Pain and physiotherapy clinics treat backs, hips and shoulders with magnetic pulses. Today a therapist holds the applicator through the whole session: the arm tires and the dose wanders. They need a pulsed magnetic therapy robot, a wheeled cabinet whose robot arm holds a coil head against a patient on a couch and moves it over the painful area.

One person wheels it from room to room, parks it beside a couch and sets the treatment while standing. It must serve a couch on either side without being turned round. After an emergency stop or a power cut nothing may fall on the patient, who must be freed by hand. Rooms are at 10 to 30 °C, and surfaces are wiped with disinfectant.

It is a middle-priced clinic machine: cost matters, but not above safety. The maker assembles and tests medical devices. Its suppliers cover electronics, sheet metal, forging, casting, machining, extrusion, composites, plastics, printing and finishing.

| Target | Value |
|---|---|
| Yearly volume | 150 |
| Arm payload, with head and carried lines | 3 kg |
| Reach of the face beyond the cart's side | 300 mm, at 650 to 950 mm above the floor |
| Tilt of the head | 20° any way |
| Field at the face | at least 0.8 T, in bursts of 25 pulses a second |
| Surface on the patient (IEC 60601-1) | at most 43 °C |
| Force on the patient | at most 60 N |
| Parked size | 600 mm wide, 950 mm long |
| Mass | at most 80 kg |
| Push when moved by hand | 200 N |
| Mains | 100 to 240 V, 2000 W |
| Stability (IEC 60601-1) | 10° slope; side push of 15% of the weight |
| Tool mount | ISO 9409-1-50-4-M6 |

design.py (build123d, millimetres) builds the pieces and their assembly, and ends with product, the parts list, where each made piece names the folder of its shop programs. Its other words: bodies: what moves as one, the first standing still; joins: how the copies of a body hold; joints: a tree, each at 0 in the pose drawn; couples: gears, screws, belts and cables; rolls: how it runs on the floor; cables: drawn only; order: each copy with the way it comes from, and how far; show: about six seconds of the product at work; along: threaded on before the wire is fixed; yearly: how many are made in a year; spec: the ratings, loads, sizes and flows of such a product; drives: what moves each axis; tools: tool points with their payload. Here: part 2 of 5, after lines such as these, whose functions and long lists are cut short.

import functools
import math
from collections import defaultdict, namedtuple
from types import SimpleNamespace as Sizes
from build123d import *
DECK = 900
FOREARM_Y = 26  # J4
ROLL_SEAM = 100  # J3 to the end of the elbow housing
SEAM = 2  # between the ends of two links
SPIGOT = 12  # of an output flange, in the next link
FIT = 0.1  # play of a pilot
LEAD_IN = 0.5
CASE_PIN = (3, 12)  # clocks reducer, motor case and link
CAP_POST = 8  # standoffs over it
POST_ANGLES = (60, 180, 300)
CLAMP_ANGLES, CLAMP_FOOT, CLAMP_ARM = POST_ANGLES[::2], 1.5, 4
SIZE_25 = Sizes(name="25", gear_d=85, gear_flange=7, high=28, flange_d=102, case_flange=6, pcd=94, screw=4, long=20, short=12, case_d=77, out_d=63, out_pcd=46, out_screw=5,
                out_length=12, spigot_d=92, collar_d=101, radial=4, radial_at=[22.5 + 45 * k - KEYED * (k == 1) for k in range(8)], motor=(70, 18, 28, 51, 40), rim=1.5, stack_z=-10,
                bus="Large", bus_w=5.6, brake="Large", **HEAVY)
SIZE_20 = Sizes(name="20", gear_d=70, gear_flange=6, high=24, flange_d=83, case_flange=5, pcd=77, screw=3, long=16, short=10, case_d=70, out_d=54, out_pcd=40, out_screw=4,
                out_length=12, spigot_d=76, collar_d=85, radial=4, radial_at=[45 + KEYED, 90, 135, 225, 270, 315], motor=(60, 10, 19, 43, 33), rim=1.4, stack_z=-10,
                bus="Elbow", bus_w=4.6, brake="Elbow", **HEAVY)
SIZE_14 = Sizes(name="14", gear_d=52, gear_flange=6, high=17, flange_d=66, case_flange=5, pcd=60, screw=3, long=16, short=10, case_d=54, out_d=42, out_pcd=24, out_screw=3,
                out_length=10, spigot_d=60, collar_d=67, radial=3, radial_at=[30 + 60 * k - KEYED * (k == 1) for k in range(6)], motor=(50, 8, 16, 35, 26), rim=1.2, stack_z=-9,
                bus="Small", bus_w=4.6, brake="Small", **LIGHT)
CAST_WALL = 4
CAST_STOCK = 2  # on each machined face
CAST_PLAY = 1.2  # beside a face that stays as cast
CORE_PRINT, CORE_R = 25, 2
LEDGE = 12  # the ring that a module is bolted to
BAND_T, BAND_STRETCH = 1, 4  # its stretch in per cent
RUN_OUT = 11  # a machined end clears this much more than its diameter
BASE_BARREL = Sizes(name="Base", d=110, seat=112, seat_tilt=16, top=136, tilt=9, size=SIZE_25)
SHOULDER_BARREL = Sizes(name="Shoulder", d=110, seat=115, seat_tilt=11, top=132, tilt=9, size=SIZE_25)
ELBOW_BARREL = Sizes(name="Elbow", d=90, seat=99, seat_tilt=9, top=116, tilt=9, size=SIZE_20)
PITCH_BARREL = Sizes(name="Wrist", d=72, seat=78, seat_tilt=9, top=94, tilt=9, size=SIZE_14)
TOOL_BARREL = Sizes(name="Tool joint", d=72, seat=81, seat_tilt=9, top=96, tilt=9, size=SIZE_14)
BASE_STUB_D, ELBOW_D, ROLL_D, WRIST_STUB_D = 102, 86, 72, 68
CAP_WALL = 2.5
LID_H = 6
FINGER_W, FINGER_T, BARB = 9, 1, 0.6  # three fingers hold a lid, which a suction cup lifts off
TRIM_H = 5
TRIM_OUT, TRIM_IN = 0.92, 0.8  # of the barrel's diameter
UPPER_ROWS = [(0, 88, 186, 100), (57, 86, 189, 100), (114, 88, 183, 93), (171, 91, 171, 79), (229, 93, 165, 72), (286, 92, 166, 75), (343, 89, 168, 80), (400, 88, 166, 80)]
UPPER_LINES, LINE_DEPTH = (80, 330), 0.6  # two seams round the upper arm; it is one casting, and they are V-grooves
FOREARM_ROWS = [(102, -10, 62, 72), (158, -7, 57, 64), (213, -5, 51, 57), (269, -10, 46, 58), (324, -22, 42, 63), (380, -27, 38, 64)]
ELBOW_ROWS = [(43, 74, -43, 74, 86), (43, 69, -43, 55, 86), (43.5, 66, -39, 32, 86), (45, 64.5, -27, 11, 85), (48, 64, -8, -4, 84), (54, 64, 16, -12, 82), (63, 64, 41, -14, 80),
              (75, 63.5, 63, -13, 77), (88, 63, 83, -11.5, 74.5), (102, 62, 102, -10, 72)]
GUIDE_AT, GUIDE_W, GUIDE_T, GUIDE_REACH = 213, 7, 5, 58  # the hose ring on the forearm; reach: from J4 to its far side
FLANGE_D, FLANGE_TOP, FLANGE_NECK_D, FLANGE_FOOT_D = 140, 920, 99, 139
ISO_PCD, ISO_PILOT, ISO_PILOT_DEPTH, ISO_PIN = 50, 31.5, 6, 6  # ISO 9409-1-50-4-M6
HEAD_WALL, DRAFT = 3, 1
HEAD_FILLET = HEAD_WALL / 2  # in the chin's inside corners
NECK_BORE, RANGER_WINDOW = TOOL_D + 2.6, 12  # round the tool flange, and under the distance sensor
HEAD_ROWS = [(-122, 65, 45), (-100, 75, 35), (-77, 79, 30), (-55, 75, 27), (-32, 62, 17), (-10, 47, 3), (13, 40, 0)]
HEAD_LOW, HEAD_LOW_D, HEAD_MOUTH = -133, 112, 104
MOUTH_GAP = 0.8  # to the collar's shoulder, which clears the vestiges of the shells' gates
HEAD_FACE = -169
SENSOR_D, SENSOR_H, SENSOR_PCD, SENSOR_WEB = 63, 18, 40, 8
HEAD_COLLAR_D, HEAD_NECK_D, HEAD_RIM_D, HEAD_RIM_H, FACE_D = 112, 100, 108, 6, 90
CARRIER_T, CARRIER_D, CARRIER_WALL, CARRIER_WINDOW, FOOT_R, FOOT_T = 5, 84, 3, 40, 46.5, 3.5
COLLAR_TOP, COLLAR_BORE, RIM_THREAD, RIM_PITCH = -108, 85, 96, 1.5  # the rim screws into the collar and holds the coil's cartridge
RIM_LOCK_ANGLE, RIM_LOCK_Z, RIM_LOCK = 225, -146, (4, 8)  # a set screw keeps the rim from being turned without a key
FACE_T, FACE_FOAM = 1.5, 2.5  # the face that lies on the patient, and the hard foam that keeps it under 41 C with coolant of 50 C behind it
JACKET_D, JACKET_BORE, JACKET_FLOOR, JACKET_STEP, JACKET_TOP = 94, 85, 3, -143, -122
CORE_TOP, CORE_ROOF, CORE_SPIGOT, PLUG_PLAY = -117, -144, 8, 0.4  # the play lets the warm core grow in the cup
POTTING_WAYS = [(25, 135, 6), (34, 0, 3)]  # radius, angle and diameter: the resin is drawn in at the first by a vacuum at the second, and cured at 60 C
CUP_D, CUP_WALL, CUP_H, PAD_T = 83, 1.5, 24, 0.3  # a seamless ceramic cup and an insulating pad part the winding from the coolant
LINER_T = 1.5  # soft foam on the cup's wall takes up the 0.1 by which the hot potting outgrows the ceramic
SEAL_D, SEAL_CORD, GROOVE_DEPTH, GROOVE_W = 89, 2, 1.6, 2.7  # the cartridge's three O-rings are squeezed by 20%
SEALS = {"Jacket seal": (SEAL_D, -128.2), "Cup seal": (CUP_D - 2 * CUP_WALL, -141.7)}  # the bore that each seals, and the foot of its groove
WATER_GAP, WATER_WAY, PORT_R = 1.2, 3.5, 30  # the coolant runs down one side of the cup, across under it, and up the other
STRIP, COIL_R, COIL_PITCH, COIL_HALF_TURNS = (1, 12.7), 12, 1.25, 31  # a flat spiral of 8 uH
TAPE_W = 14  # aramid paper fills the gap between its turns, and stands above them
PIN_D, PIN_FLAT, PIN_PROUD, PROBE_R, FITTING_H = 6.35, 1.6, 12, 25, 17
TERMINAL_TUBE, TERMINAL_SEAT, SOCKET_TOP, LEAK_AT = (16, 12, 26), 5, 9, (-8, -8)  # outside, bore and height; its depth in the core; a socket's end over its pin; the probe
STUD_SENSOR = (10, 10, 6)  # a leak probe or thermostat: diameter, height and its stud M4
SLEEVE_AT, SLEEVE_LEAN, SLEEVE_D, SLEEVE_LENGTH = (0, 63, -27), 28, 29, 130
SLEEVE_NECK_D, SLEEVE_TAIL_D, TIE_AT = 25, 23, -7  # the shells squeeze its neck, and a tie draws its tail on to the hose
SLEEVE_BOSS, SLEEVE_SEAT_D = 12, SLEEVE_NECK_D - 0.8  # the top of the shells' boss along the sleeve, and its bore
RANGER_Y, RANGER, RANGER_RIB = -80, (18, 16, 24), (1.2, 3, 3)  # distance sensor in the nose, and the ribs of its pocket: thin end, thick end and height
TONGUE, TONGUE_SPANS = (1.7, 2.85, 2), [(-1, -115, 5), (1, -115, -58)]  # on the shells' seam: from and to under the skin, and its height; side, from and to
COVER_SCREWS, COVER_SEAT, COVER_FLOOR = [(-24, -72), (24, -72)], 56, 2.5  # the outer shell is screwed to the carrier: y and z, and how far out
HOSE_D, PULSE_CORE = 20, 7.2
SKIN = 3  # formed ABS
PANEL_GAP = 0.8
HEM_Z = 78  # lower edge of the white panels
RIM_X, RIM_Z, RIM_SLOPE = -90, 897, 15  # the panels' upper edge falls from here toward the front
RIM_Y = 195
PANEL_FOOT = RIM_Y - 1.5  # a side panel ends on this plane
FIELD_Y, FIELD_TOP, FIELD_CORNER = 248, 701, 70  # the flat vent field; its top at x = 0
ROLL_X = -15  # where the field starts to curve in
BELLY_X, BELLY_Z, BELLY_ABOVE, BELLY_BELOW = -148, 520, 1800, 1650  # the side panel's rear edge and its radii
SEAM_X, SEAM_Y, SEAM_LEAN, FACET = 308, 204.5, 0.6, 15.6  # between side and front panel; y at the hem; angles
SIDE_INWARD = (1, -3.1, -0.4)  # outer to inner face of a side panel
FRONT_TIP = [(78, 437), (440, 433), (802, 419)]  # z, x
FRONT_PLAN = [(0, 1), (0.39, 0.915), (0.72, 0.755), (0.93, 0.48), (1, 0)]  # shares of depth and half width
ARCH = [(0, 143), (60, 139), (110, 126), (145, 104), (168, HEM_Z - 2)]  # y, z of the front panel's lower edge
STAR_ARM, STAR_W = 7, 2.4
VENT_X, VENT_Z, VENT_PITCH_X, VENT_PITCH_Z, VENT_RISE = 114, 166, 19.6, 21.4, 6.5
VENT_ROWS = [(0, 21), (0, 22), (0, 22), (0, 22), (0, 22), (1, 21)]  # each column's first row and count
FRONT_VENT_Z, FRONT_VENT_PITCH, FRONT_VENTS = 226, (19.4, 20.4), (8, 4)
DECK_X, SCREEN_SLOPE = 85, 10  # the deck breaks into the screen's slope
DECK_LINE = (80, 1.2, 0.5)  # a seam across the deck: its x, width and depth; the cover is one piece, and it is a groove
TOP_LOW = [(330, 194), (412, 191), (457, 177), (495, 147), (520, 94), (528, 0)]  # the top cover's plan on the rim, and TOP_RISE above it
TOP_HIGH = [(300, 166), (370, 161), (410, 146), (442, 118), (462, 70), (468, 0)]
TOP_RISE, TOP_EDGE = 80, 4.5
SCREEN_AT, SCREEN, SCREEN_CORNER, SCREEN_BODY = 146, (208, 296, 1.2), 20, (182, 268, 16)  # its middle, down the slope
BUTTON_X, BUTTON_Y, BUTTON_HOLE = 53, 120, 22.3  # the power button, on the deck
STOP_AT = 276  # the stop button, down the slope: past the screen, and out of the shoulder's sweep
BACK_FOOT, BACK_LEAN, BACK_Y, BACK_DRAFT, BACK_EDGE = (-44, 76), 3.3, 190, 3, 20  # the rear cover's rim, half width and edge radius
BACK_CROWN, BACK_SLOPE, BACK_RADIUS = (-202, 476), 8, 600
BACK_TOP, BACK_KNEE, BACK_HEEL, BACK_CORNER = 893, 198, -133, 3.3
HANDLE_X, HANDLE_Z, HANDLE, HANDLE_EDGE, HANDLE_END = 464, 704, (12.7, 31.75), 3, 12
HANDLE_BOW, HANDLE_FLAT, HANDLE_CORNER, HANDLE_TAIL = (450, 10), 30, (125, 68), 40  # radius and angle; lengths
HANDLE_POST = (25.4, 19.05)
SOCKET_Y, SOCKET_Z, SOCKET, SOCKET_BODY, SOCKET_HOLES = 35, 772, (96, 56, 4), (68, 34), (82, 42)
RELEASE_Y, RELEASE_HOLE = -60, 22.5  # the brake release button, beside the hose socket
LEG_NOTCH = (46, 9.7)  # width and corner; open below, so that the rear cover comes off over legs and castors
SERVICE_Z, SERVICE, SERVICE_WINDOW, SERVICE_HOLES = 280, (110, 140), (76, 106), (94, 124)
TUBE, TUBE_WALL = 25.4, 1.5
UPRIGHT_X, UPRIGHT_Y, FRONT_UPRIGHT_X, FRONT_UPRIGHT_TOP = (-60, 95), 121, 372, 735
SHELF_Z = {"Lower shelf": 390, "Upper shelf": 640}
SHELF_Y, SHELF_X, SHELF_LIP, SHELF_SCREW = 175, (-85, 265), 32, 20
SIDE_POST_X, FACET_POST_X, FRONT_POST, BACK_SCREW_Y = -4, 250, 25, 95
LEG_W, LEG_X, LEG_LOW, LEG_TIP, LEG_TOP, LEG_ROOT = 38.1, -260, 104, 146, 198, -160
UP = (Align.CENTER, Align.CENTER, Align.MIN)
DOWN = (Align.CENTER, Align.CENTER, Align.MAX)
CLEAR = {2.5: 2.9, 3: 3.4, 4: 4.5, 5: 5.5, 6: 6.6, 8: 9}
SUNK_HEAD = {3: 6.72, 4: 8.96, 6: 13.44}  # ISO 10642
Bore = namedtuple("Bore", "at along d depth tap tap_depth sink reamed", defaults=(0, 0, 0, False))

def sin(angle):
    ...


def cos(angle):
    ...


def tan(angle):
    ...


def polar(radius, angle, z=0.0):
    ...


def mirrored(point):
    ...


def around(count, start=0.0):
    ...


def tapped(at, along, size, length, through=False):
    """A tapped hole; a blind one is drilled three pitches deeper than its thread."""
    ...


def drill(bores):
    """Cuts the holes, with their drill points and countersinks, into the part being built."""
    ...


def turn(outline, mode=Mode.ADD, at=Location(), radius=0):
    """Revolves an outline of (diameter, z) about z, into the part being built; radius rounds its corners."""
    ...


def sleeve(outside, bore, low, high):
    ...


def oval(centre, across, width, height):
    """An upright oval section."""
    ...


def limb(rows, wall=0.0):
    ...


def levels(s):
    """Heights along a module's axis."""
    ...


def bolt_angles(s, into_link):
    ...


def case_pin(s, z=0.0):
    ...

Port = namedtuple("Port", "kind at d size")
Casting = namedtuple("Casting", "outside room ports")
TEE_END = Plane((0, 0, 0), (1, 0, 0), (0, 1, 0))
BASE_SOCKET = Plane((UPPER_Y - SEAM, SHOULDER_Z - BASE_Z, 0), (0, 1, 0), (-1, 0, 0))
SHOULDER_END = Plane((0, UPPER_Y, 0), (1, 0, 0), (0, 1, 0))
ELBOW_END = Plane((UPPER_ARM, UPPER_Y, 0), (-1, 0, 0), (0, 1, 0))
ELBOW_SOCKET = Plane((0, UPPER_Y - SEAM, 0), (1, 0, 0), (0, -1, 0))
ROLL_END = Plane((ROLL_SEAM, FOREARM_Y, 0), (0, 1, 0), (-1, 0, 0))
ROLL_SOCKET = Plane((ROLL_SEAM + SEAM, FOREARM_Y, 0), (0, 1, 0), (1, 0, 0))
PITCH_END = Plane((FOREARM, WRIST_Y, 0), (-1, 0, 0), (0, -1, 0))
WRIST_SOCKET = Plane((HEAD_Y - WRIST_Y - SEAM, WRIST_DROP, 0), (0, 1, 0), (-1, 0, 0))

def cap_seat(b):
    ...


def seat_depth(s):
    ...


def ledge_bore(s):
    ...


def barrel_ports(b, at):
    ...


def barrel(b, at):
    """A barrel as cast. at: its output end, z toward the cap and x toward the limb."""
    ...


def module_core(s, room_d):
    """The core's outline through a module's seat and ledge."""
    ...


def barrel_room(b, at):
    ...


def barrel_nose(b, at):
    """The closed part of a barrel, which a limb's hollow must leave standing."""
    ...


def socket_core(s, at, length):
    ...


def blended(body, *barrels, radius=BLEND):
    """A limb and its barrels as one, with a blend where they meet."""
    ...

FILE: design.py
def tee(b, stub_d, stub_size, socket):
    """A barrel along y with a stub along x, which takes the next joint's output flange."""
    reach = socket.origin.X
    with BuildPart() as stub:
        turn([(0, -CAST_STOCK), (stub_d, -CAST_STOCK), (stub_d, SPIGOT + 1), (stub_d - 8, reach), (0, reach)], at=socket.location)
    with BuildPart() as room:
        add(socket_core(stub_size, socket, SPIGOT + 4))
        turn([(0, SPIGOT), (stub_size.spigot_d - 2 * CAST_STOCK, SPIGOT), (stub_d - 8 - 2 * CAST_WALL, reach), (0, reach)], at=socket.location)
        add(barrel_nose(b, TEE_END), mode=Mode.SUBTRACT)
        add(barrel_room(b, TEE_END))
    return Casting(blended(stub.part.solid(), barrel(b, TEE_END), radius=3), room.part.solid(), [*barrel_ports(b, TEE_END), Port("socket", socket.location, stub_d, stub_size)])


@functools.cache
def base_casting():
    return tee(BASE_BARREL, BASE_STUB_D, SIZE_25, BASE_SOCKET)


@functools.cache
def wrist_casting():
    return tee(TOOL_BARREL, WRIST_STUB_D, SIZE_14, WRIST_SOCKET)


def seam_line(body, x):
    """What a V-groove takes out of a limb."""
    box = body.split(Plane.YZ.offset(x)).faces().sort_by(Axis.X)[0].bounding_box()

    def ring(along, out):
        return oval(box.center() + Vector(along, 0, 0), (0, 1, 0), box.size.Y + 2 * out, box.size.Z + 2 * out)

    return Solid.make_loft([ring(-2, 3), ring(2, 3)]) - Solid.make_loft([ring(-3, 3 - LINE_DEPTH), ring(0, -LINE_DEPTH), ring(3, 3 - LINE_DEPTH)], ruled=True)


@functools.cache
def upper_arm_casting():
    ends = [(SHOULDER_BARREL, SHOULDER_END), (ELBOW_BARREL, ELBOW_END)]
    with BuildPart() as room:
        add(limb(UPPER_ROWS, CAST_WALL))
        add([barrel_nose(*end) for end in ends], mode=Mode.SUBTRACT)
        add([barrel_room(*end) for end in ends])
    outside = blended(limb(UPPER_ROWS), *(barrel(*end) for end in ends)) - [seam_line(limb(UPPER_ROWS), x) for x in UPPER_LINES]
    return Casting(outside.solid(), room.part.solid(), [port for end in ends for port in barrel_ports(*end)])


def elbow_bend(rows, wall=0.0):
    chords = [(Vector(x0, y0), Vector(x1, y1), height) for x0, y0, x1, y1, height in rows]
    return Solid.make_loft([oval((a + b) / 2, (a - b).normalized(), (a - b).length - 2 * wall, height - 2 * wall) for a, b, height in chords])


@functools.cache
def elbow_casting():
    with BuildPart() as room:
        add(elbow_bend(ELBOW_ROWS[:-1], CAST_WALL))
        add(Solid.make_cylinder((ELBOW_D + RUN_OUT) / 2 + CAST_WALL, SPIGOT + CAST_WALL + CORE_PRINT, ELBOW_SOCKET.offset(-CORE_PRINT)), mode=Mode.SUBTRACT)
        add(Solid.make_cylinder(ELBOW_D / 2, seat_depth(SIZE_14) + LEDGE, ROLL_END), mode=Mode.SUBTRACT)
        add(socket_core(SIZE_20, ELBOW_SOCKET, SPIGOT + CAST_WALL + 2))
        core = module_core(SIZE_14, ledge_bore(SIZE_14))
        turn([*core, (0, core[-1][1])], at=ROLL_END.location)
    return Casting(elbow_bend(ELBOW_ROWS), room.part.solid(), [Port("module", ROLL_END.location, ROLL_D, SIZE_14), Port("socket", ELBOW_SOCKET.location, ELBOW_D, SIZE_20)])


@functools.cache
def forearm_casting():
    rows = [(ROLL_SEAM + SEAM - CAST_STOCK, *FOREARM_ROWS[0][1:]), *FOREARM_ROWS[1:]]
    with BuildPart() as room:
        add(limb(rows, CAST_WALL))
        add([barrel_nose(PITCH_BARREL, PITCH_END), Solid.make_cylinder(ROLL_D / 2, SPIGOT + 1 + CORE_PRINT, ROLL_SOCKET.offset(-CORE_PRINT))], mode=Mode.SUBTRACT)
        add([barrel_room(PITCH_BARREL, PITCH_END), socket_core(SIZE_14, ROLL_SOCKET, SPIGOT + 3)])
    return Casting(blended(limb(rows), barrel(PITCH_BARREL, PITCH_END), radius=3), room.part.solid(),
                   [*barrel_ports(PITCH_BARREL, PITCH_END), Port("socket", ROLL_SOCKET.location, ROLL_D, SIZE_14)])


def port_bores(port):
    """A port's screw holes, in its own frame."""
    s = port.size
    if port.kind == "module":
        return [*(tapped(polar(s.pcd / 2, a, seat_depth(s)), (0, 0, 1), s.screw, s.long - s.gear_flange - s.case_flange + 1) for a in bolt_angles(s, True)),
                Bore(mirrored(case_pin(s, seat_depth(s))), Vector(0, 0, 1), CASE_PIN[0] + FIT, 5)]
    if port.kind == "socket":
        r = port.d / 2 - BAND_T
        return [Bore(polar(r, a, SPIGOT / 2), -polar(1, a), CLEAR[s.radial], r - s.spigot_d / 2 + 0.5, sink=SUNK_HEAD[s.radial] + 0.6) for a in s.radial_at]
    return []


def moved_bores(bores, at):
    return [b._replace(at=(at * Pos(b.at)).position, along=(at * Pos(b.along)).position - at.position) for b in bores]


def machined(casting):
    with BuildPart() as link:
        add(casting.outside)
        add(casting.room, mode=Mode.SUBTRACT)
        for port in casting.ports:
            s, c, wide, out = port.size, LEAD_IN, port.d + RUN_OUT, -CAST_STOCK - 1
            if port.kind == "module":
                depth = seat_depth(s)
                cut = [(wide, 0), (s.flange_d + 2 * c, 0), (s.flange_d, c), (s.flange_d, depth), (ledge_bore(s), depth), (ledge_bore(s), depth + LEDGE + 2), (0, depth + LEDGE + 2)]
            elif port.kind == "socket":
                band = port.d - 2 * BAND_T
                cut = [(wide, SPIGOT), (band, SPIGOT), (band, 0), (s.spigot_d + 2 * c, 0), (s.spigot_d, c), (s.spigot_d, SPIGOT + 1.5), (0, SPIGOT + 1.5)]
            else:
                cut = [(wide, 0), (0, 0)]
            turn([(0, out), (wide, out), *cut], Mode.SUBTRACT, port.at)
            if port.kind != "cap":
                drill(moved_bores(port_bores(port), port.at))
    return link.part


def make_base_housing():
    return machined(base_casting())


def make_upper_arm():
    return machined(upper_arm_casting())


def make_elbow_housing():
    return machined(elbow_casting())


def make_forearm():
    return machined(forearm_casting())


def make_wrist_housing():
    return machined(wrist_casting())


def make_seam_band(d):
    # Over a socket's ring of screws; drawn as stretched, and 0.4 into the seat that it presses on
    with BuildPart() as band:
        turn(sleeve(d, d - 2 * BAND_T - 0.8, 0, SPIGOT))
    return band.part


# ================================================================ caps, in their barrel's frame
def cap_top(b):
    return Pos(0, 0, b.top - LID_H) * Rot(0, -b.tilt, 0)


def cap_posts(b):
    """Where a cap's three bosses stand on the module's standoffs."""
    return [polar(b.size.post_pcd / 2, a, b.size.high - levels(b.size).board_top + CAP_POST) for a in POST_ANGLES]


def lid_hole(b):
    return b.size.post_pcd - 14


CAP_BOSS_FLOOR = 3.5


def make_cap(b):
    seat, top, m = Plane(cap_seat(b)), Plane(cap_top(b)), b.size.post_screw
    with BuildPart() as cap:
        Cylinder(b.d / 2, b.top + 20, align=UP)
        split(bisect_by=top, keep=Keep.BOTTOM)
        fillet(cap.faces().sort_by(Axis.Z)[-1].edges(), b.d * 0.035)
        split(bisect_by=seat, keep=Keep.TOP)
        lip = b.d / 2 - CAST_WALL - CAST_PLAY
        add(Solid.make_cylinder(lip, b.top).split(seat.offset(-2), Keep.TOP).split(seat.offset(1), Keep.BOTTOM))
        add(Solid.make_cylinder(lip - 1.5, b.top + 20).split(top.offset(-CAP_WALL), Keep.BOTTOM), mode=Mode.SUBTRACT)
        add([Solid.make_cylinder(m + 1.6, 40, Plane(p)).split(top.offset(-1), Keep.BOTTOM) for p in cap_posts(b)])
        with Locations(cap_posts(b)):
            Cylinder(CLEAR[m] / 2, 40, align=UP, mode=Mode.SUBTRACT)
            with Locations((0, 0, CAP_BOSS_FLOOR)):
                Cylinder(m + 0.2, 40, align=UP, mode=Mode.SUBTRACT)
        with Locations(cap_posts(b)[::2]):  # these two stand on the cable clamp's feet
            Cylinder(m + 1.6, CLAMP_FOOT, align=UP, mode=Mode.SUBTRACT)
        with Locations(cap_top(b)):
            Cylinder(lid_hole(b) / 2, 3 * CAP_WALL, mode=Mode.SUBTRACT)
    return cap.part


def trim_outline(b):
    outside, bore = round(b.d * TRIM_OUT), round(b.d * TRIM_IN)
    return [(bore, 0), (outside, 0), (outside, 1.5), (bore + 3, TRIM_H), (bore, TRIM_H)]


def make_trim_ring(b):
    with BuildPart() as ring:
        turn(trim_outline(b))
    return ring.part


def make_lid(b):
    outside, hole, roof = round(b.d * TRIM_IN) - 0.6, lid_hole(b), LID_H - 1.5
    back, edge = hole / 2 - 0.2, -CAP_WALL
    with BuildPart() as lid:
        turn([(0, LID_H + 1), (outside - 2, LID_H + 1), (outside, LID_H), (outside, 0), (hole + 3, 0), (hole + 3, roof), (0, roof)])
        for a in POST_ANGLES:  # the barb goes in at 30 degrees and lets go at 45
            span = math.degrees(FINGER_W / back)
            with BuildSketch(Plane.XZ.rotated((0, 0, a - span / 2))):
                Polygon((back - FINGER_T, roof), (back - FINGER_T, edge - 3), (back - 0.3, edge - 3), (hole / 2 + BARB, edge - 1.1), (hole / 2 + BARB, edge - BARB), (back, edge + 0.2), (back, roof), align=None)
            revolve(axis=Axis.Z, revolution_arc=span)
        split(bisect_by=Plane((outside * 0.28, 0, LID_H + 1), z_dir=(sin(7), 0, cos(7))), keep=Keep.BOTTOM)  # facet toward the limb
    return lid.part


# Two screws draw the ring on to the forearm across a slit, and the third shuts the eye, whose tips meet
GUIDE_SCREWS = (FOREARM_ROWS[2][1] - FOREARM_Y - 4, FOREARM_ROWS[2][2] - FOREARM_Y + 4, GUIDE_REACH + 4)
GUIDE_LUG, GUIDE_SLIT = 5, 2
GUIDE_BOSS = 10  # round the way to the middle screw, which passes the band


def make_lower_guide():
    """Half of the hose ring: it grips the forearm's waist and leaves an eye beside it."""
    near, high = FOREARM_ROWS[2][1] - FOREARM_Y, FOREARM_ROWS[2][3]
    middle, width = (near + GUIDE_REACH) / 2, GUIDE_REACH - near
    with BuildPart() as half:
        with BuildSketch(Plane.YZ):
            with Locations((middle, 0)):
                SlotOverall(width + 2 * GUIDE_T, high + 2 * GUIDE_T - 2)
                SlotOverall(width - 2, high - 4, mode=Mode.SUBTRACT)
            with Locations((near + high / 2, 0)):
                Circle(high / 2 + 2.5)
        extrude(amount=GUIDE_W / 2, both=True)
        fillet(half.faces().filter_by(Axis.X).edges().filter_by(lambda e: math.hypot(max(abs(e.center().Y - middle) - (width - high) / 2, 0), e.center().Z) > high / 2 + 3), 2)
        with Locations([(0, y, 0) for y in GUIDE_SCREWS]):
            Box(GUIDE_W, 7, 2 * GUIDE_LUG)
        with Locations((0, GUIDE_SCREWS[1], high / 2 - 2)):
            Cylinder(GUIDE_BOSS / 2, GUIDE_T + 1, align=UP)
        add(forearm_casting().outside.moved(Pos(-GUIDE_AT, -FOREARM_Y)), mode=Mode.SUBTRACT)
        split(bisect_by=Plane.XY)
        with Locations((0, GUIDE_SCREWS[1] + GUIDE_W, 0)):
            Box(GUIDE_W, width, GUIDE_SLIT, align=(Align.CENTER, Align.MAX, Align.CENTER), mode=Mode.SUBTRACT)
        with Locations([(0, y, 0) for y in GUIDE_SCREWS]):
            Cylinder(CLEAR[2.5] / 2, 2 * GUIDE_LUG, mode=Mode.SUBTRACT)
        with BuildSketch(Plane.XY.offset(GUIDE_LUG)):  # pockets for the nuts or the screws' heads
            with Locations([(0, y) for y in GUIDE_SCREWS]):
                RegularPolygon(2.6, 6, major_radius=False)
        extrude(amount=high, mode=Mode.SUBTRACT)
    return half.part


def make_upper_guide():
    with BuildPart() as half:
        add(mirror(make_lower_guide(), Plane.XY, mode=Mode.PRIVATE))
    return half.part


# ================================================================ head, with z = 0 on the tool flange's face
SLEEVE = Pos(SLEEVE_AT) * Rot(-SLEEVE_LEAN, 0, 0)
# The shells' mouth, neck, sleeve seat and sensor window: the outer end of each, and its bore
HEAD_OPENINGS = [(Plane((0, 0, HEAD_LOW), z_dir=(0, 0, -1)), HEAD_MOUTH), (Plane.XY.offset(HEAD_ROWS[-1][0] - 1), NECK_BORE), (Plane(SLEEVE).offset(SLEEVE_BOSS), SLEEVE_SEAT_D),
                 (Plane((0, RANGER_Y, HEAD_ROWS[0][0]), z_dir=(0, 0, -1)), RANGER_WINDOW)]
CARRIER_SCREWS = [polar(SENSOR_PCD / 2, a) for a in around(4)]
FEET = [polar(FOOT_R, a, COLLAR_TOP) for a in around(4, 45)]
JACKET_LOW = HEAD_FACE + FACE_T + FACE_FOAM
CUP_LOW = JACKET_LOW + JACKET_FLOOR + WATER_GAP
CUP_RIM, CUP_BORE, COIL_LOW = CUP_LOW + CUP_H, CUP_D - 2 * CUP_WALL, CUP_LOW + CUP_WALL + PAD_T
PIN_TOP = CORE_TOP + PIN_PROUD
RANGER_Z = HEAD_ROWS[0][0] + HEAD_WALL + RANGER[0] / 2 * tan(DRAFT)
COIL_RADII = [COIL_R + (k + 0.5) * COIL_PITCH / 2 for k in range(COIL_HALF_TURNS)]
PIN_FLAT_LENGTH = TAPE_W + 0.2
PIN_OFFSET = (STRIP[0] + PIN_D) / 2 - PIN_FLAT
# A pin's flat, at +x of its frame, lies on the strip: inside the first turn and outside the last.
PIN_FRAMES = [Pos(-COIL_PITCH / 4, 0) * Rot(0, 0, a) * Pos(r, 0) * Rot(0, 0, turned) for r, a, turned in ((COIL_RADII[0] - PIN_OFFSET - 0.33, 15, 0), (COIL_RADII[-1] + PIN_OFFSET, 174, 180))]
COIL_PINS = [Vector(at.position.X, at.position.Y, CORE_TOP) for at in PIN_FRAMES]
COOLANT_PORTS = [Vector(0, s * PORT_R, CORE_TOP) for s in (-1, 1)]
*PROBES, CUT_OUT = SENSORS = [polar(PROBE_R, a, CORE_TOP) for a in (225, 315, 45)]
PROBE_REACH = CORE_TOP - COIL_LOW - STRIP[1] - 1.5


def bulb(wall=0.0):
    def section(z, radius, nose):
        points = [Vector((radius - wall) * cos(t) * (1 + nose / 250 * max(-sin(t), 0) ** 2), (radius - wall) * sin(t) - nose * max(-sin(t), 0) ** 2, z) for t in around(24, 90)]
        return Wire([Edge.make_spline(points, periodic=True, parameters=list(range(25)))])
    return Solid.make_loft([section(*row) for row in HEAD_ROWS])


def chin_plane(rise=0.0):
    return Plane((0, 0, HEAD_ROWS[0][0] + rise), z_dir=(-sin(DRAFT), 0, cos(DRAFT)))


@functools.cache
def head_outside():
    """The half at +x; its ends are shallow cones, so that they leave the mould."""
    (chin, chin_r, _), (neck, neck_r, _), slope = HEAD_ROWS[0], HEAD_ROWS[-1], tan(2 * DRAFT)
    with BuildPart() as body:
        add(bulb())
        split(bisect_by=chin_plane(0.1))
        turn([(0, neck - 1 + neck_r * slope), (2 * neck_r + 20, neck - 1 - 10 * slope), (2 * neck_r + 20, neck + 9), (0, neck + 9)], Mode.SUBTRACT)
        turn([(0, HEAD_LOW - HEAD_LOW_D / 2 * slope), (HEAD_LOW_D, HEAD_LOW), (2 * chin_r, chin + 2), (0, chin + 2)])
        turn([(0, -32), (SLEEVE_D + 19, -32), (SLEEVE_D + 5, SLEEVE_BOSS), (0, SLEEVE_BOSS + SLEEVE_D / 2 * slope)], at=SLEEVE)  # boss of the hose sleeve
        split(bisect_by=Plane.YZ)
        fillet(body.edges().filter_by(GeomType.ELLIPSE), HEAD_FILLET)  # where the cone meets the chin
    return body.part.solid()


def head_room():
    """The hollow of the half at +x."""
    with BuildPart() as room:
        add(bulb(HEAD_WALL))
        split(bisect_by=chin_plane(HEAD_WALL))
        split(bisect_by=Plane.YZ)
        fillet(room.faces().sort_by(Axis.Z)[0].edges().filter_by(GeomType.LINE, reverse=True), HEAD_FILLET)
    return room.part


@functools.cache
def half_shell():
    """What both halves of the bulb share, at +x."""
    chin, neck = HEAD_ROWS[0][0], HEAD_ROWS[-1][0]
    with BuildPart() as shell:
        add(head_outside())
        add(head_room(), mode=Mode.SUBTRACT)
        turn([(0, HEAD_LOW - 5), (HEAD_MOUTH, HEAD_LOW - 5), (HEAD_MOUTH, HEAD_LOW + 3), (HEAD_MOUTH + 18, chin + 2), (HEAD_MOUTH + 18, chin + 5), (0, chin + 5)], Mode.SUBTRACT)
        turn([(0, neck - 6), (NECK_BORE, neck - 6), (NECK_BORE, neck + 5), (0, neck + 5)], Mode.SUBTRACT)
        turn([(0, -32), (SLEEVE_D + 12, -32), (SLEEVE_D + 0.6, 5), (SLEEVE_SEAT_D, 5), (SLEEVE_SEAT_D, 15), (0, 15)], Mode.SUBTRACT, SLEEVE)
        with Locations((0, RANGER_Y, chin)):  # window of the distance sensor
            Cylinder(RANGER_WINDOW / 2, 4 * HEAD_WALL, mode=Mode.SUBTRACT)
    return shell.part


def seam_band(outer, inner, play=0.0):
    """Strips of the plane between the shells, from one depth under the skin to another."""
    plane = Face(Wire.make_polygon([(0, y, z) for y, z in ((-150, -150), (150, -150), (150, 50), (-150, 50))]))
    band = plane.intersect(bulb(outer)).faces()[0] - plane.intersect(bulb(inner)).faces()[0]
    spans = [Face(Wire.make_polygon([(0, y, z) for y, z in ((0, low - play), (side * 150, low - play), (side * 150, high + play), (0, high + play))])) for side, low, high in TONGUE_SPANS]
    return [face for strip in band.faces() for span in spans if (part := strip.intersect(span)) for face in part.faces()]


@functools.cache
def make_inner_shell():
    """The half that faces the cabinet: it is cemented to the collar, and has the seam's tongue and the distance sensor's pocket."""
    (rib, root, high), (length, width, _) = RANGER_RIB, RANGER
    with BuildPart() as shell:
        add(half_shell())
        add([Solid.extrude(face, (-TONGUE[2], 0, 0)) for face in seam_band(*TONGUE[:2])])
        with BuildPart(mode=Mode.PRIVATE) as ribs:
            with BuildSketch(chin_plane(HEAD_WALL - 1).location * Plane.XY):
                with Locations([(x, RANGER_Y + y) for x, y in ((0, -(width + rib) / 2 - 2 * FIT), (0, (width + rib) / 2 + 2 * FIT), (length / 2 + FIT, 0))]):
                    Polygon((0, -rib / 2), (70, -root / 2), (70, root / 2), (0, rib / 2), align=None)
            extrude(amount=high + 1)
            add(bulb(HEAD_WALL / 2), mode=Mode.INTERSECT)
        add(ribs.solids())
    return shell.part


def cover_wells():
    """The wells and holes of the outer shell's screws, at +x."""
    floor = COVER_SEAT + COVER_FLOOR
    with BuildPart() as wells:
        for y, z in COVER_SCREWS:
            turn([(0, COVER_SEAT), (3.4, COVER_SEAT), (3.4, floor), (6.6, floor), (6.6 + 60 * tan(DRAFT), floor + 30), (0, floor + 30)], at=Plane((0, y, z), z_dir=(1, 0, 0)).location)
    return wells.part


@functools.cache
def head_cover():
    """The outer shell at +x. It comes off to plug the coil's leads and tubes, and to change hose or sensor."""
    with BuildPart() as shell:
        add(half_shell())
        add([Solid.extrude(face, (TONGUE[2] + 0.3, 0, 0)) for face in seam_band(TONGUE[0] - 0.3, HEAD_WALL + 1, 0.3)], mode=Mode.SUBTRACT)
        for y, z in COVER_SCREWS:
            add(Solid.make_cone(5.3, 5.3 + 30 * tan(DRAFT), 30, Plane((COVER_SEAT, y, z), z_dir=(1, 0, 0))).intersect(bulb(HEAD_WALL / 2)).solids())
        add(cover_wells(), mode=Mode.SUBTRACT)
    return shell.part


def make_outer_shell():
    with BuildPart() as shell:
        add(mirror(head_cover(), Plane.YZ, mode=Mode.PRIVATE))
    return shell.part


def make_force_sensor():
    with BuildPart() as sensor:
        turn([(10, 2.5), (ISO_PILOT - 1, 2.5), (ISO_PILOT - FIT, 2), (ISO_PILOT - FIT, 0), (SENSOR_D, 0), (SENSOR_D, -SENSOR_H), (10, -SENSOR_H)])
        with Locations([polar(ISO_PCD / 2, a) for a in around(4, 45)]):
            Hole(CLEAR[6] / 2)
            with Locations((0, 0, -SENSOR_WEB)):
                Cylinder(5.4, SENSOR_H, align=DOWN, mode=Mode.SUBTRACT)
        with Locations([p - Vector(0, 0, SENSOR_H) for p in CARRIER_SCREWS]):
            Cylinder(2, 9, align=UP, mode=Mode.SUBTRACT)
        with Locations(polar(ISO_PCD / 2, 180)):
            Cylinder(ISO_PIN / 2 + 0.02, 7, align=DOWN, mode=Mode.SUBTRACT)
    return sensor.part


def make_carrier():
    """Four legs from the force sensor down to the collar, and two posts for the outer shell."""
    roof = -SENSOR_H - CARRIER_T
    with BuildPart() as carrier:
        turn([(14, -SENSOR_H), (CARRIER_D, -SENSOR_H), (CARRIER_D, COLLAR_TOP), (CARRIER_D - 2 * CARRIER_WALL, COLLAR_TOP), (CARRIER_D - 2 * CARRIER_WALL, roof), (14, roof)])
        for y, z in COVER_SCREWS:
            with Locations(Plane((-COVER_SEAT, y, z), z_dir=(1, 0, 0))):
                Cylinder(4, COVER_SEAT - 20, align=UP)
                Cylinder(1.15, 9, align=UP, mode=Mode.SUBTRACT)
        turn(sleeve(CARRIER_D - 2 * CARRIER_WALL, 0, COLLAR_TOP, roof), Mode.SUBTRACT)
        for plane in (Plane.XZ, Plane.YZ):
            with BuildSketch(plane):
                with Locations((0, COLLAR_TOP)):
                    RectangleRounded(CARRIER_WINDOW, 2 * (roof - 4 - COLLAR_TOP), 10)
            extrude(amount=CARRIER_D, both=True, mode=Mode.SUBTRACT)
        with Locations((0, 0, COLLAR_TOP)):
            with PolarLocations(FOOT_R - 1.5, 4, start_angle=45):
                Box(12, 16, FOOT_T, align=UP)
        with Locations(CARRIER_SCREWS):
            Hole(CLEAR[4] / 2)
        with Locations(FEET):
            Hole(1.7)
    return carrier.part

def jacket_outline():
    face, floor = FACE_D - FIT, JACKET_LOW + JACKET_FLOOR
    return [(0, JACKET_LOW), (face - 1, JACKET_LOW), (face, JACKET_LOW + 0.5), (face, JACKET_STEP), (JACKET_D, JACKET_STEP), (JACKET_D, JACKET_TOP), (SEAL_D + 1.5, JACKET_TOP), (SEAL_D, JACKET_TOP - 2),
            (SEAL_D, JACKET_TOP - CORE_SPIGOT - 0.3), (JACKET_BORE, JACKET_TOP - CORE_SPIGOT - 1.3), (JACKET_BORE, floor), (0, floor)]


def make_jacket():
    with BuildPart() as jacket:
        turn(jacket_outline())
    return jacket.part


FACE_DISCS = {"Head face": (FACE_D + FIT, FACE_T), "Face foam": (FACE_D - 0.5, FACE_FOAM)}


def make_face_disc(name):
    d, t = FACE_DISCS[name]
    with BuildPart() as disc:
        Cylinder(d / 2, t, align=UP)
    return disc.part


def core_outline():
    """The lid of the jacket and of the cup that the coil is potted in; the well's O-ring lies in the rebate round its top."""
    spigot, step, plug, rebate = SEAL_D - FIT, JACKET_TOP - CORE_SPIGOT, CUP_BORE - PLUG_PLAY, CORE_TOP - GROOVE_DEPTH
    return [(0, CORE_TOP), (SEAL_D, CORE_TOP), (SEAL_D, rebate), (JACKET_D, rebate), (JACKET_D, JACKET_TOP), (spigot, JACKET_TOP), (spigot, step + 0.5), (spigot - 1, step), (CUP_D, step),
            (CUP_D, CUP_RIM), (plug, CUP_RIM), (plug, CORE_ROOF + 0.5), (plug - 1, CORE_ROOF), (0, CORE_ROOF)]


def core_bores():
    down, through, level = Vector(0, 0, -1), CORE_TOP - CORE_ROOF + 0.5, (JACKET_TOP - CORE_SPIGOT + CUP_RIM) / 2
    return [*(tapped(p, down, 6, 13.5) for p in COOLANT_PORTS), *(Bore(Vector(0, s * CUP_D / 2, level), Vector(0, -s, 0), WATER_WAY, CUP_D / 2 - PORT_R + 1) for s in (-1, 1)),
            *(Bore(p, down, TERMINAL_TUBE[0], TERMINAL_SEAT) for p in COIL_PINS), *(Bore(p, down, round(PIN_D + 0.15, 1), through) for p in COIL_PINS),
            *(Bore(p, down, 4 + FIT, through) for p in SENSORS), *(Bore(polar(r, angle, CORE_TOP), down, d, through) for r, angle, d in POTTING_WAYS),
            tapped((*LEAK_AT, CORE_TOP), down, 4, STUD_SENSOR[2] + 1.5)]


def terminal_tube_outline():
    outside, bore, high = TERMINAL_TUBE
    return [(bore, -TERMINAL_SEAT), (outside - FIT, -TERMINAL_SEAT), (outside - FIT, high), (bore + 1.2, high), (bore, high - 1.5)]


def make_terminal_tube():
    with BuildPart() as tube:
        turn(terminal_tube_outline())
    return tube.part


def make_coil_core():
    with BuildPart() as core:
        turn(core_outline())
        for d, low in SEALS.values():
            turn(sleeve(d, d - 2 * GROOVE_DEPTH, low, low + GROOVE_W), Mode.SUBTRACT)
        drill(core_bores())
    return core.part


def make_coil_cup():
    floor = CUP_LOW + CUP_WALL
    with BuildPart() as cup:
        turn([(0, CUP_LOW), (CUP_D - 1, CUP_LOW), (CUP_D, CUP_LOW + 0.5), (CUP_D, CUP_RIM), (CUP_BORE + 1, CUP_RIM), (CUP_BORE, CUP_RIM - 1), (CUP_BORE, floor), (0, floor)])
    return cup.part


def make_coil_pad():
    with BuildPart() as pad:
        Cylinder(CUP_BORE / 2 - FIT, PAD_T, align=DOWN)
    return pad.part


def make_cup_liner():
    with BuildPart() as liner:
        turn(sleeve(CUP_BORE, CUP_BORE - 2 * LINER_T, 0, CORE_ROOF - COIL_LOW))
    return liner.part


def spiral(half_turns, inner, outer, height):
    """Half circles about two centres in turn; inner and outer count from the middle of the strip."""
    with BuildPart() as band:
        with BuildSketch():
            with BuildLine():
                for side in (inner, outer):
                    for k, r in enumerate(COIL_RADII[:half_turns]):
                        CenterArc(((k % 2 - 0.5) * COIL_PITCH / 2, 0), r + side, 180 * (k % 2), 180)
                for r, way in ((COIL_R, 1), (COIL_R + half_turns * COIL_PITCH / 2, (-1) ** half_turns)):
                    Line((way * (r + inner), 0), (way * (r + outer), 0))
            make_face()
        extrude(amount=height)
    return band.part


@functools.cache
def make_coil():
    return spiral(COIL_HALF_TURNS, -STRIP[0] / 2, STRIP[0] / 2, STRIP[1])


@functools.cache
def make_turn_tape():
    """On the outside of the strip, but for the half turn that carries the outer pin."""
    return spiral(COIL_HALF_TURNS - 1, STRIP[0] / 2, COIL_PITCH - STRIP[0] / 2, TAPE_W)


def make_coil_pin():
    with BuildPart() as pin:
        turn([(0, COIL_LOW), (PIN_D, COIL_LOW), (PIN_D, PIN_TOP), (0, PIN_TOP)])
        with Locations((PIN_D / 2, 0, COIL_LOW)):
            Box(2 * PIN_FLAT, PIN_D, PIN_FLAT_LENGTH, align=UP, mode=Mode.SUBTRACT)
    return pin.part


SOCKET_D = 9


def make_coil_socket():
    bore = PIN_D - 0.08  # over its spring louvre
    with BuildPart() as socket:
        turn([(bore, -PIN_PROUD), (SOCKET_D, -PIN_PROUD), (SOCKET_D, SOCKET_TOP), (0, SOCKET_TOP), (0, 0), (bore, 0)])
    return socket.part


def make_socket_boot():
    """It grips the lead, and two ribs seal in the terminal tube; they are drawn 0.3 into it."""
    bore, top = TERMINAL_TUBE[1], SOCKET_TOP + 5
    body = bore - 0.3
    ribs = [(d, z + up) for z in (1, 5) for d, up in ((body, 0), (bore + 0.6, 0.8), (bore + 0.6, 1.7), (body, 2.5))]
    with BuildPart() as boot:
        turn([(SOCKET_D, -PIN_PROUD), (body, -PIN_PROUD), *ribs, (body, top - 2), (SOCKET_D, top), (PULSE_CORE, top), (PULSE_CORE, SOCKET_TOP), (SOCKET_D, SOCKET_TOP)])
    return boot.part


def make_potting():
    with BuildPart() as potting:
        turn(sleeve(CUP_BORE - 2 * LINER_T, 0, COIL_LOW, CORE_ROOF))
        for r, angle, d in POTTING_WAYS:
            with Locations(polar(r, angle, CORE_ROOF)):
                Cylinder(d / 2, CORE_TOP - CORE_ROOF, align=UP)
        for wound in (make_coil(), make_turn_tape()):
            add(wound.moved(Pos(0, 0, COIL_LOW)), mode=Mode.SUBTRACT)
        with Locations([(p.X, p.Y, COIL_LOW) for p in COIL_PINS]):
            Cylinder(PIN_D / 2 + 0.02, CORE_TOP - COIL_LOW, align=UP, mode=Mode.SUBTRACT)
        with Locations(SENSORS):
            Cylinder(2, PROBE_REACH, align=DOWN, mode=Mode.SUBTRACT)
    return potting.part


def make_o_ring(outside, cord=SEAL_CORD):
    with BuildPart() as ring:
        Torus((outside - cord) / 2, cord / 2)
    return ring.part


COLLAR_LOW = HEAD_FACE + HEAD_RIM_H + 0.5
COLLAR_THREAD = (COLLAR_LOW + 3, JACKET_STEP + 3)  # from and to


def head_collar_outline():
    minor, neck, (start, _) = round(RIM_THREAD - 1.08 * RIM_PITCH, 1), HEAD_MOUTH - 0.2, COLLAR_THREAD
    return [(COLLAR_BORE, COLLAR_TOP), (neck - 1, COLLAR_TOP), (neck, COLLAR_TOP - 0.5), (neck, HEAD_LOW - MOUTH_GAP), (HEAD_COLLAR_D, HEAD_LOW - MOUTH_GAP), (HEAD_COLLAR_D, HEAD_LOW - 16),
            (HEAD_NECK_D, HEAD_LOW - 26), (HEAD_NECK_D, COLLAR_LOW), (RIM_THREAD + 0.4, COLLAR_LOW), (RIM_THREAD + 0.4, start - 1), (minor, start), (minor, CORE_TOP), (COLLAR_BORE, CORE_TOP)]


def collar_bores():
    return [*(Bore(p, Vector(0, 0, -1), 2.3, 6.7) for p in FEET), tapped(polar(HEAD_COLLAR_D / 2, RIM_LOCK_ANGLE, RIM_LOCK_Z), -polar(1, RIM_LOCK_ANGLE), *RIM_LOCK, True)]


def make_head_collar():
    with BuildPart() as collar:
        turn(head_collar_outline())
        turn(sleeve(RIM_THREAD, JACKET_D, COLLAR_LOW, COLLAR_THREAD[1]), Mode.SUBTRACT)
        drill(collar_bores())
    return collar.part


RIM_THREAD_LENGTH = JACKET_STEP - HEAD_FACE - HEAD_RIM_H - 1.6 * RIM_PITCH


def head_rim_outline():
    top, bore = HEAD_FACE + HEAD_RIM_H, FACE_D + 2 * FIT
    return [(bore, JACKET_STEP), (RIM_THREAD - 2, JACKET_STEP), (RIM_THREAD, JACKET_STEP - 1), (RIM_THREAD, top), (HEAD_RIM_D - 4, top), (HEAD_RIM_D, top - 2), (HEAD_RIM_D, HEAD_FACE + 2),
            (HEAD_RIM_D - 4, HEAD_FACE), (bore, HEAD_FACE)]


def make_head_rim():
    with BuildPart() as rim:
        turn(head_rim_outline())
    return rim.part


def make_hose_sleeve():
    ribs = [(d, 46 + 8 * k + z) for k in range(9) for d, z in ((SLEEVE_D, 0), (SLEEVE_D - 5, 0.5), (SLEEVE_D - 5, 3), (SLEEVE_D, 3.5))]
    with BuildPart() as boot:
        turn([(HOSE_D + 0.4, TIE_AT - 4), (SLEEVE_TAIL_D, TIE_AT - 4), (SLEEVE_TAIL_D, 2), (SLEEVE_D, 2), (SLEEVE_D, 5), (SLEEVE_NECK_D, 5), (SLEEVE_NECK_D, 12.2), (SLEEVE_D, 12.2), *ribs,
              (SLEEVE_D, SLEEVE_LENGTH - 2), (SLEEVE_D - 3, SLEEVE_LENGTH), (HOSE_D + 0.4, SLEEVE_LENGTH)])
    return boot.part


def make_cable_tie(bundle, width):
    with BuildPart() as tie:
        turn(sleeve(bundle + 2.2, bundle, -width / 2, width / 2))
        with Locations((-bundle / 2 - FIT, 0, 0)):
            Box(width + 1, width + 2.5, width + 2.2, align=(Align.MAX, Align.CENTER, Align.CENTER))
    return tie.part


def make_ranger():
    with BuildPart() as sensor:
        Box(*RANGER, align=UP)
        with GridLocations(6, 0, 2, 1):
            Cylinder(2.2, 1, align=UP, mode=Mode.SUBTRACT)
    return sensor.part


def make_coolant_fitting():
    with BuildPart() as fitting:
        turn([(3, -12), (6, -12), (6, 0), (10, 0), (10, FITTING_H), (6, FITTING_H), (6, 4), (3, 4)])
    return fitting.part


def make_probe():
    with BuildPart() as probe:
        turn([(0, -PROBE_REACH), (4, -PROBE_REACH), (4, 0), (7, 0), (7, 5), (0, 5)])
    return probe.part


def make_stud_sensor():
    d, high, stud = STUD_SENSOR
    with BuildPart() as sensor:
        with BuildSketch():
            RegularPolygon(d / 2, 6)
        extrude(amount=high / 2)
        turn([(0, -stud), (4, -stud), (4, 0), (d - 2, 0), (d - 2, high), (0, high)])
    return sensor.part


# ================================================================ covers
RIM = Plane((RIM_X, 0, RIM_Z + 0.4), (cos(RIM_SLOPE), 0, -sin(RIM_SLOPE)), (sin(RIM_SLOPE), 0, cos(RIM_SLOPE)))
SLOPE = Plane((DECK_X, 0, DECK), (cos(SCREEN_SLOPE), 0, -sin(SCREEN_SLOPE)), (sin(SCREEN_SLOPE), 0, cos(SCREEN_SLOPE)))
BACK = Plane((BACK_FOOT[0], 0, BACK_FOOT[1]), (-sin(BACK_LEAN), 0, cos(BACK_LEAN)), (-cos(BACK_LEAN), 0, -sin(BACK_LEAN)))
FACET_NORMAL = Vector(tan(FACET), 1, tan(SEAM_LEAN)).normalized()


def rim_z(x):
    return RIM_Z - (x - RIM_X) * tan(RIM_SLOPE)


def facet_y(x, z):
    return SEAM_Y - (z - HEM_Z) * tan(SEAM_LEAN) + (SEAM_X - x) * tan(FACET)


def inside_facet(x, z):
    return Vector(x, facet_y(x - SIDE_INWARD[0], z - SIDE_INWARD[2]) + SIDE_INWARD[1], z)


def belly_x(z):
    return BELLY_X + (z - BELLY_Z) ** 2 / 2 / (BELLY_ABOVE if z > BELLY_Z else BELLY_BELOW)


def side_level(x, y):
    """The height at which the side's upper facet has come in to y."""
    return FIELD_TOP - x * tan(RIM_SLOPE) + (FIELD_Y - y) / (FIELD_Y - RIM_Y) * (rim_z(0) - FIELD_TOP)


@functools.cache
def side_body():
    """The left side's bulge: a flat field, facets to the front and the top, and a curve in to the rear."""
    low, foot = HEM_Z - 20, RIM_Y - 12

    def section(x):
        def rolled(y, z):
            return Vector(x, RIM_Y + (y - RIM_Y) * (1 - ((x - ROLL_X) / (belly_x(z) - ROLL_X)) ** 2), z)
        field = [rolled(FIELD_Y, low + (side_level(x, FIELD_Y) - low) * k / 8) for k in range(9)]
        facet = [rolled(y, side_level(x, y)) for y in (FIELD_Y + (foot - FIELD_Y) * k / 4 for k in range(5))]
        closing = Wire.make_polygon([facet[-1], (x, 0, facet[-1].Z), (x, 0, low), field[0]], False).edges()
        return Wire([Edge.make_spline(field, parameters=list(range(9))), Edge.make_spline(facet, parameters=list(range(5))), *closing])

    def contour(y, radius):
        def front(z):
            return SEAM_X + (facet_y(SEAM_X, z) - y) / tan(FACET)
        x = 0
        for _ in range(12):
            x = front(side_level(x, y))
        outline = Wire.make_polygon([(ROLL_X, y, low), (front(low), y, low), (x, y, side_level(x, y)), (ROLL_X, y, side_level(ROLL_X, y))])
        return outline.fillet_2d(radius, [outline.vertices().sort_by_distance((x, y, side_level(x, y)))[0]])

    facets = Solid.make_loft([contour(foot, 6), contour(FIELD_Y, FIELD_CORNER)], True).faces()
    with BuildPart() as body:
        add(Solid.make_loft([section(ROLL_X + (BELLY_X - 14 - ROLL_X) * k / 4) for k in range(5)]))
        add(Solid(Shell([Face(f.outer_wire()) if f.is_planar else f for f in facets])))
    return body.part.solid()


def side_outline():
    """The trim line, on the plane y = 0."""
    x = SEAM_X - PANEL_GAP / 2
    rear = [(RIM_X, RIM_Z), (-107, 880), *((belly_x(z) + 0.5, z) for z in (845, 770, 640, 520, 380, 250, 170)), (-86, 115), (-50, 88), (0, HEM_Z)]
    rear = [Vector(a, 0, b) for a, b in rear]
    return Wire([*Wire.make_polygon([rear[-1], (x, 0, HEM_Z), (x, 0, rim_z(x)), rear[0]], False).edges(), Edge.make_spline(rear)])


def side_vents():
    """x, z, and the way that one arm of each star points."""
    return [(VENT_X - k * VENT_PITCH_X, VENT_Z + k * VENT_RISE + (first + row) * VENT_PITCH_Z, -1 if k % 2 else 1) for k, (first, count) in enumerate(VENT_ROWS) for row in range(count)]


def front_vents():
    return [((k - (FRONT_VENTS[0] - 1) / 2) * FRONT_VENT_PITCH[0], FRONT_VENT_Z + row * FRONT_VENT_PITCH[1], -1 if k % 2 else 1) for k in range(FRONT_VENTS[0]) for row in range(FRONT_VENTS[1])]


def stars(plane, vents):
    with BuildSketch() as star:
        with PolarLocations(STAR_ARM / 2, 3, start_angle=90):
            SlotCenterToCenter(STAR_ARM, STAR_W)
    return [star.sketch.face().moved(plane.location * Pos(u, v) * Rot(0, 0, 90 - 90 * way)) for u, v, way in vents]


@functools.cache
def make_left_panel():
    with BuildPart() as panel:
        add(side_body())
        add(side_body().moved(Pos(SIDE_INWARD)), mode=Mode.SUBTRACT)
        extrude(Face(side_outline()).moved(Pos(0, PANEL_FOOT, 0)), 100, (0, 1, 0), mode=Mode.INTERSECT)
        add([Solid.extrude(star, (0, -20, 0)) for star in stars(Plane.XZ.offset(-FIELD_Y - 5), side_vents())], mode=Mode.SUBTRACT)
    return panel.part


def make_right_panel():
    with BuildPart() as panel:
        add(mirror(make_left_panel(), Plane.XZ, mode=Mode.PRIVATE))
    return panel.part


def front_tip(z):
    return sum(x * math.prod((z - w) / (v - w) for w, _ in FRONT_TIP if w != v) for v, x in FRONT_TIP)


def bow(half, heading, steps, inset):
    """Even points along a level, symmetric bow from its left end round to its right one."""
    curve = Edge.make_spline(half, [polar(1, heading), (0, -1, 0)], scale=False)
    points = [curve @ (k / steps) + (curve % (k / steps)).cross(Vector(0, 0, inset)) for k in range(steps + 1)]
    return points + [mirrored(p) for p in points[-2::-1]]


def front_curve(z, wall=0.0):
    return bow([Vector(SEAM_X + (front_tip(z) - SEAM_X) * a, facet_y(SEAM_X, z) * b, z) for a, b in FRONT_PLAN], -FACET, 12, wall)


@functools.cache
def front_body(wall=0.0):
    def section(z):
        points = front_curve(z, wall)
        left, right = points[0] - polar(30 + wall, -FACET), points[-1] - polar(30 + wall, FACET)
        return Wire([Edge.make_spline([left, *points, right]), Edge.make_line(right, left)])
    return Solid.make_loft([section(z) for z in (HEM_Z - 20 - wall, FRONT_TIP[1][0], FRONT_TIP[2][0] + 20 + wall)])


def front_outline():
    """The trim line, on the plane x = 0: the rim above and the arch below."""
    top = []
    for k in range(0, 25, 2):
        point = Vector(SEAM_X, 0, 0)
        for _ in range(4):
            point = front_curve(rim_z(point.X))[k]
        top.append(Vector(0, point.Y, point.Z))
    arch = [Vector(0, y, z) for y, z in [*((-y, z) for y, z in ARCH[:0:-1]), *ARCH]]
    wide = SEAM_Y + 10
    sides = [Wire.make_polygon([end, end + Vector(0, s * 3, 3), (0, s * wide, end.Z + 3), (0, s * wide, foot.Z), foot], False).edges() for s, end, foot in ((1, top[0], arch[-1]), (-1, top[-1], arch[0]))]
    return Wire([Edge.make_spline(top), *sides[0], Edge.make_spline(arch), *sides[1]])


def handle_path():
    """Points and headings along the handle's left half: middle, both ends of the flat, the corner's end, and the tip."""
    at, heading, stations = Vector(HANDLE_X, 0, HANDLE_Z), 90, []
    for move in (HANDLE_BOW, HANDLE_FLAT, HANDLE_CORNER, HANDLE_TAIL):
        stations.append((at, heading))
        if isinstance(move, tuple):
            at, heading = at + polar(move[0], heading + 90) - polar(move[0], heading + 90 + move[1]), heading + move[1]
        else:
            at = at + polar(move, heading)
    return [*stations, (at, heading)]


HANDLE_SEAT = (handle_path()[1][0] + handle_path()[2][0]) / 2 - polar(HANDLE[0] / 2, HANDLE_BOW[1])  # where a post meets it
POST_WINDOW = (HANDLE_POST[0] + 1.6, HANDLE_POST[1] + 1.6, 3.3)


def make_front_panel():
    with BuildPart() as panel:
        add(front_body())
        add(front_body(SKIN), mode=Mode.SUBTRACT)
        extrude(Face(front_outline()).moved(Pos(SEAM_X + PANEL_GAP / 2, 0)), 200, (1, 0, 0), mode=Mode.INTERSECT)
        split(bisect_by=Plane.XY.offset(HEM_Z))
        add([Solid.extrude(star, (60, 0, 0)) for star in stars(Plane.YZ.offset(390), front_vents())], mode=Mode.SUBTRACT)
        with BuildSketch(Plane.YZ.offset(380)):
            with Locations([(s * HANDLE_SEAT.Y, HANDLE_Z) for s in (1, -1)]):
                RectangleRounded(*POST_WINDOW)
        extrude(amount=60, mode=Mode.SUBTRACT)
    return panel.part


@functools.cache
def top_body(wall=0.0):
    """In the rim's frame."""
    def section(z):
        f, inset = z / TOP_RISE, wall * 1.17
        points = bow([Vector(a + (c - a) * f, b + (d - b) * f, z) for (a, b), (c, d) in zip(TOP_LOW, TOP_HIGH)], 0, 8, inset)
        closing = Wire.make_polygon([points[-1], (-30 - wall, points[-1].Y, z), (-30 - wall, points[0].Y, z), points[0]], False).edges()
        return Wire([Edge.make_spline(points, [(1, 0, 0), (-1, 0, 0)], parameters=list(range(17))), *closing])

    planes = [Plane(RIM.location.inverse() * p.offset(-wall).location) for p in (Plane.XY.offset(DECK), SLOPE)]
    with BuildPart() as body:
        add(Solid.make_loft([section(-25 - wall), section(TOP_RISE + 20)], True))
        for plane in planes:
            split(bisect_by=plane, keep=Keep.BOTTOM)
        on = [{k for k, p in enumerate(planes) if abs(p.to_local_coords(e @ 0.5).Z) < 0.01} for e in body.edges()]
        fillet([e for e, faces in zip(body.edges(), on) if len(faces) == 1 and (e @ 0.5).X > -20], TOP_EDGE - wall)
    return body.part.solid()


def top_openings():
    """Frames on the deck and on the slope, in the rim's frame."""
    return RIM.location.inverse() * Pos(0, 0, DECK), RIM.location.inverse() * SLOPE.location * Pos(SCREEN_AT, 0)


DECK_HOLES = [(0, 0, FLANGE_FOOT_D + 2), (BUTTON_X, BUTTON_Y, BUTTON_HOLE)]
SCREEN_WINDOW = (SCREEN_BODY[0] + 2, SCREEN_BODY[1] + 2, 5)


def make_top_cover():
    deck, screen = top_openings()
    with BuildPart() as cover:
        add(top_body())
        add(top_body(SKIN), mode=Mode.SUBTRACT)
        split(bisect_by=Plane.XY)
        split(bisect_by=Plane.YZ.offset(2))
        for x, y, d in DECK_HOLES:
            with Locations(deck * Pos(x, y)):
                Cylinder(d / 2, 4 * SKIN, mode=Mode.SUBTRACT)
        with Locations(screen * Pos(STOP_AT - SCREEN_AT, 0)):
            Cylinder(BUTTON_HOLE / 2, 4 * SKIN, mode=Mode.SUBTRACT)
        with BuildSketch(Plane(screen)):
            RectangleRounded(*SCREEN_WINDOW)
        extrude(amount=2 * SKIN, both=True, mode=Mode.SUBTRACT)
        with Locations(deck * Pos(DECK_LINE[0], 0)):
            Box(DECK_LINE[1], 2 * RIM_Y, 2 * DECK_LINE[2], mode=Mode.SUBTRACT)
    return cover.part


def back_flat(z, y=0.0):
    """A frame on one of the rear cover's two flat faces: x runs up it and z points out."""
    slope = math.copysign(BACK_SLOPE, z - BACK_CROWN[1])
    return Plane((BACK_CROWN[0] + (z - BACK_CROWN[1]) * tan(slope), y, z), (sin(slope), 0, cos(slope)), (-cos(slope), 0, sin(slope))).location


@functools.cache
def back_body(wall=0.0):
    """In the frame of its rim."""
    corners = [(-60, DECK + 5), (back_flat(BACK_TOP).position.X, BACK_TOP), BACK_CROWN, (back_flat(BACK_KNEE).position.X, BACK_KNEE), (BACK_HEEL, BACK_FOOT[1]), (-20, BACK_FOOT[1])]
    corners = [BACK.to_local_coords(Vector(x, 0, z)) for x, z in corners]
    with BuildPart() as body:
        with BuildSketch(Plane.XZ) as profile:
            Polygon(*[(p.X, p.Z) for p in corners[::-1]], align=None)
            for p, radius in zip(corners[1:], (34, BACK_RADIUS, 300, 34)):
                fillet(profile.vertices().sort_by_distance((p.X, p.Z, 0))[0], radius)
            if wall:
                offset(amount=-wall, kind=Kind.INTERSECTION)
        extrude(amount=BACK_Y + 10, both=True)
        sides = [Plane((0, s * BACK_Y, 0), z_dir=(0, s * cos(BACK_DRAFT), sin(BACK_DRAFT))).offset(-wall) for s in (1, -1)]
        for side in sides:
            split(bisect_by=side, keep=Keep.BOTTOM)
        fillet([e for e in body.edges() if (e @ 0.5).Z > 0 and any(abs(side.to_local_coords(e @ 0.5).Z) < 0.01 for side in sides)], BACK_EDGE - wall)
    return body.part.solid()


def grid(x, y):
    return sorted({(a * x / 2, b * y / 2) for a in (-1, 1) for b in (-1, 1)})


LEG_Y = UPRIGHT_Y + TUBE / 2  # a leg's inner face


def seen_from_back(at, height, width):
    """x, y, height and width of an opening, seen along the rim's normal."""
    p = BACK.to_local_coords(at)
    return p.X, p.Y, height, width


def back_windows():
    return [seen_from_back(back_flat(SERVICE_Z).position, *SERVICE_WINDOW), seen_from_back(back_flat(SOCKET_Z, SOCKET_Y).position, SOCKET_BODY[0] + 4, SOCKET_BODY[1] + 3)]


def leg_notches():
    return [seen_from_back(Vector(LEG_ROOT + 10, s * (LEG_Y + LEG_W / 2), BACK_FOOT[1]), 2 * (LEG_TOP + 5 - BACK_FOOT[1]), LEG_NOTCH[0]) for s in (1, -1)]


def back_screws():
    """Frames of the screws that hold the cover, the service plate and the hose socket."""
    return ([back_flat(z - SHELF_SCREW, s * BACK_SCREW_Y) for z in SHELF_Z.values() for s in (1, -1)],
            [back_flat(SERVICE_Z) * Pos(p) for p in grid(*SERVICE_HOLES)], [back_flat(SOCKET_Z, SOCKET_Y) * Pos(p) for p in grid(*SOCKET_HOLES)])


def back_bores():
    holes = [*((at, 4.8) for group in back_screws() for at in group), (back_flat(SOCKET_Z, RELEASE_Y), RELEASE_HOLE)]
    return [b for at, d in holes for b in moved_bores([Bore(Vector(), Vector(0, 0, -1), d, SKIN + 0.5)], BACK.location.inverse() * at)]
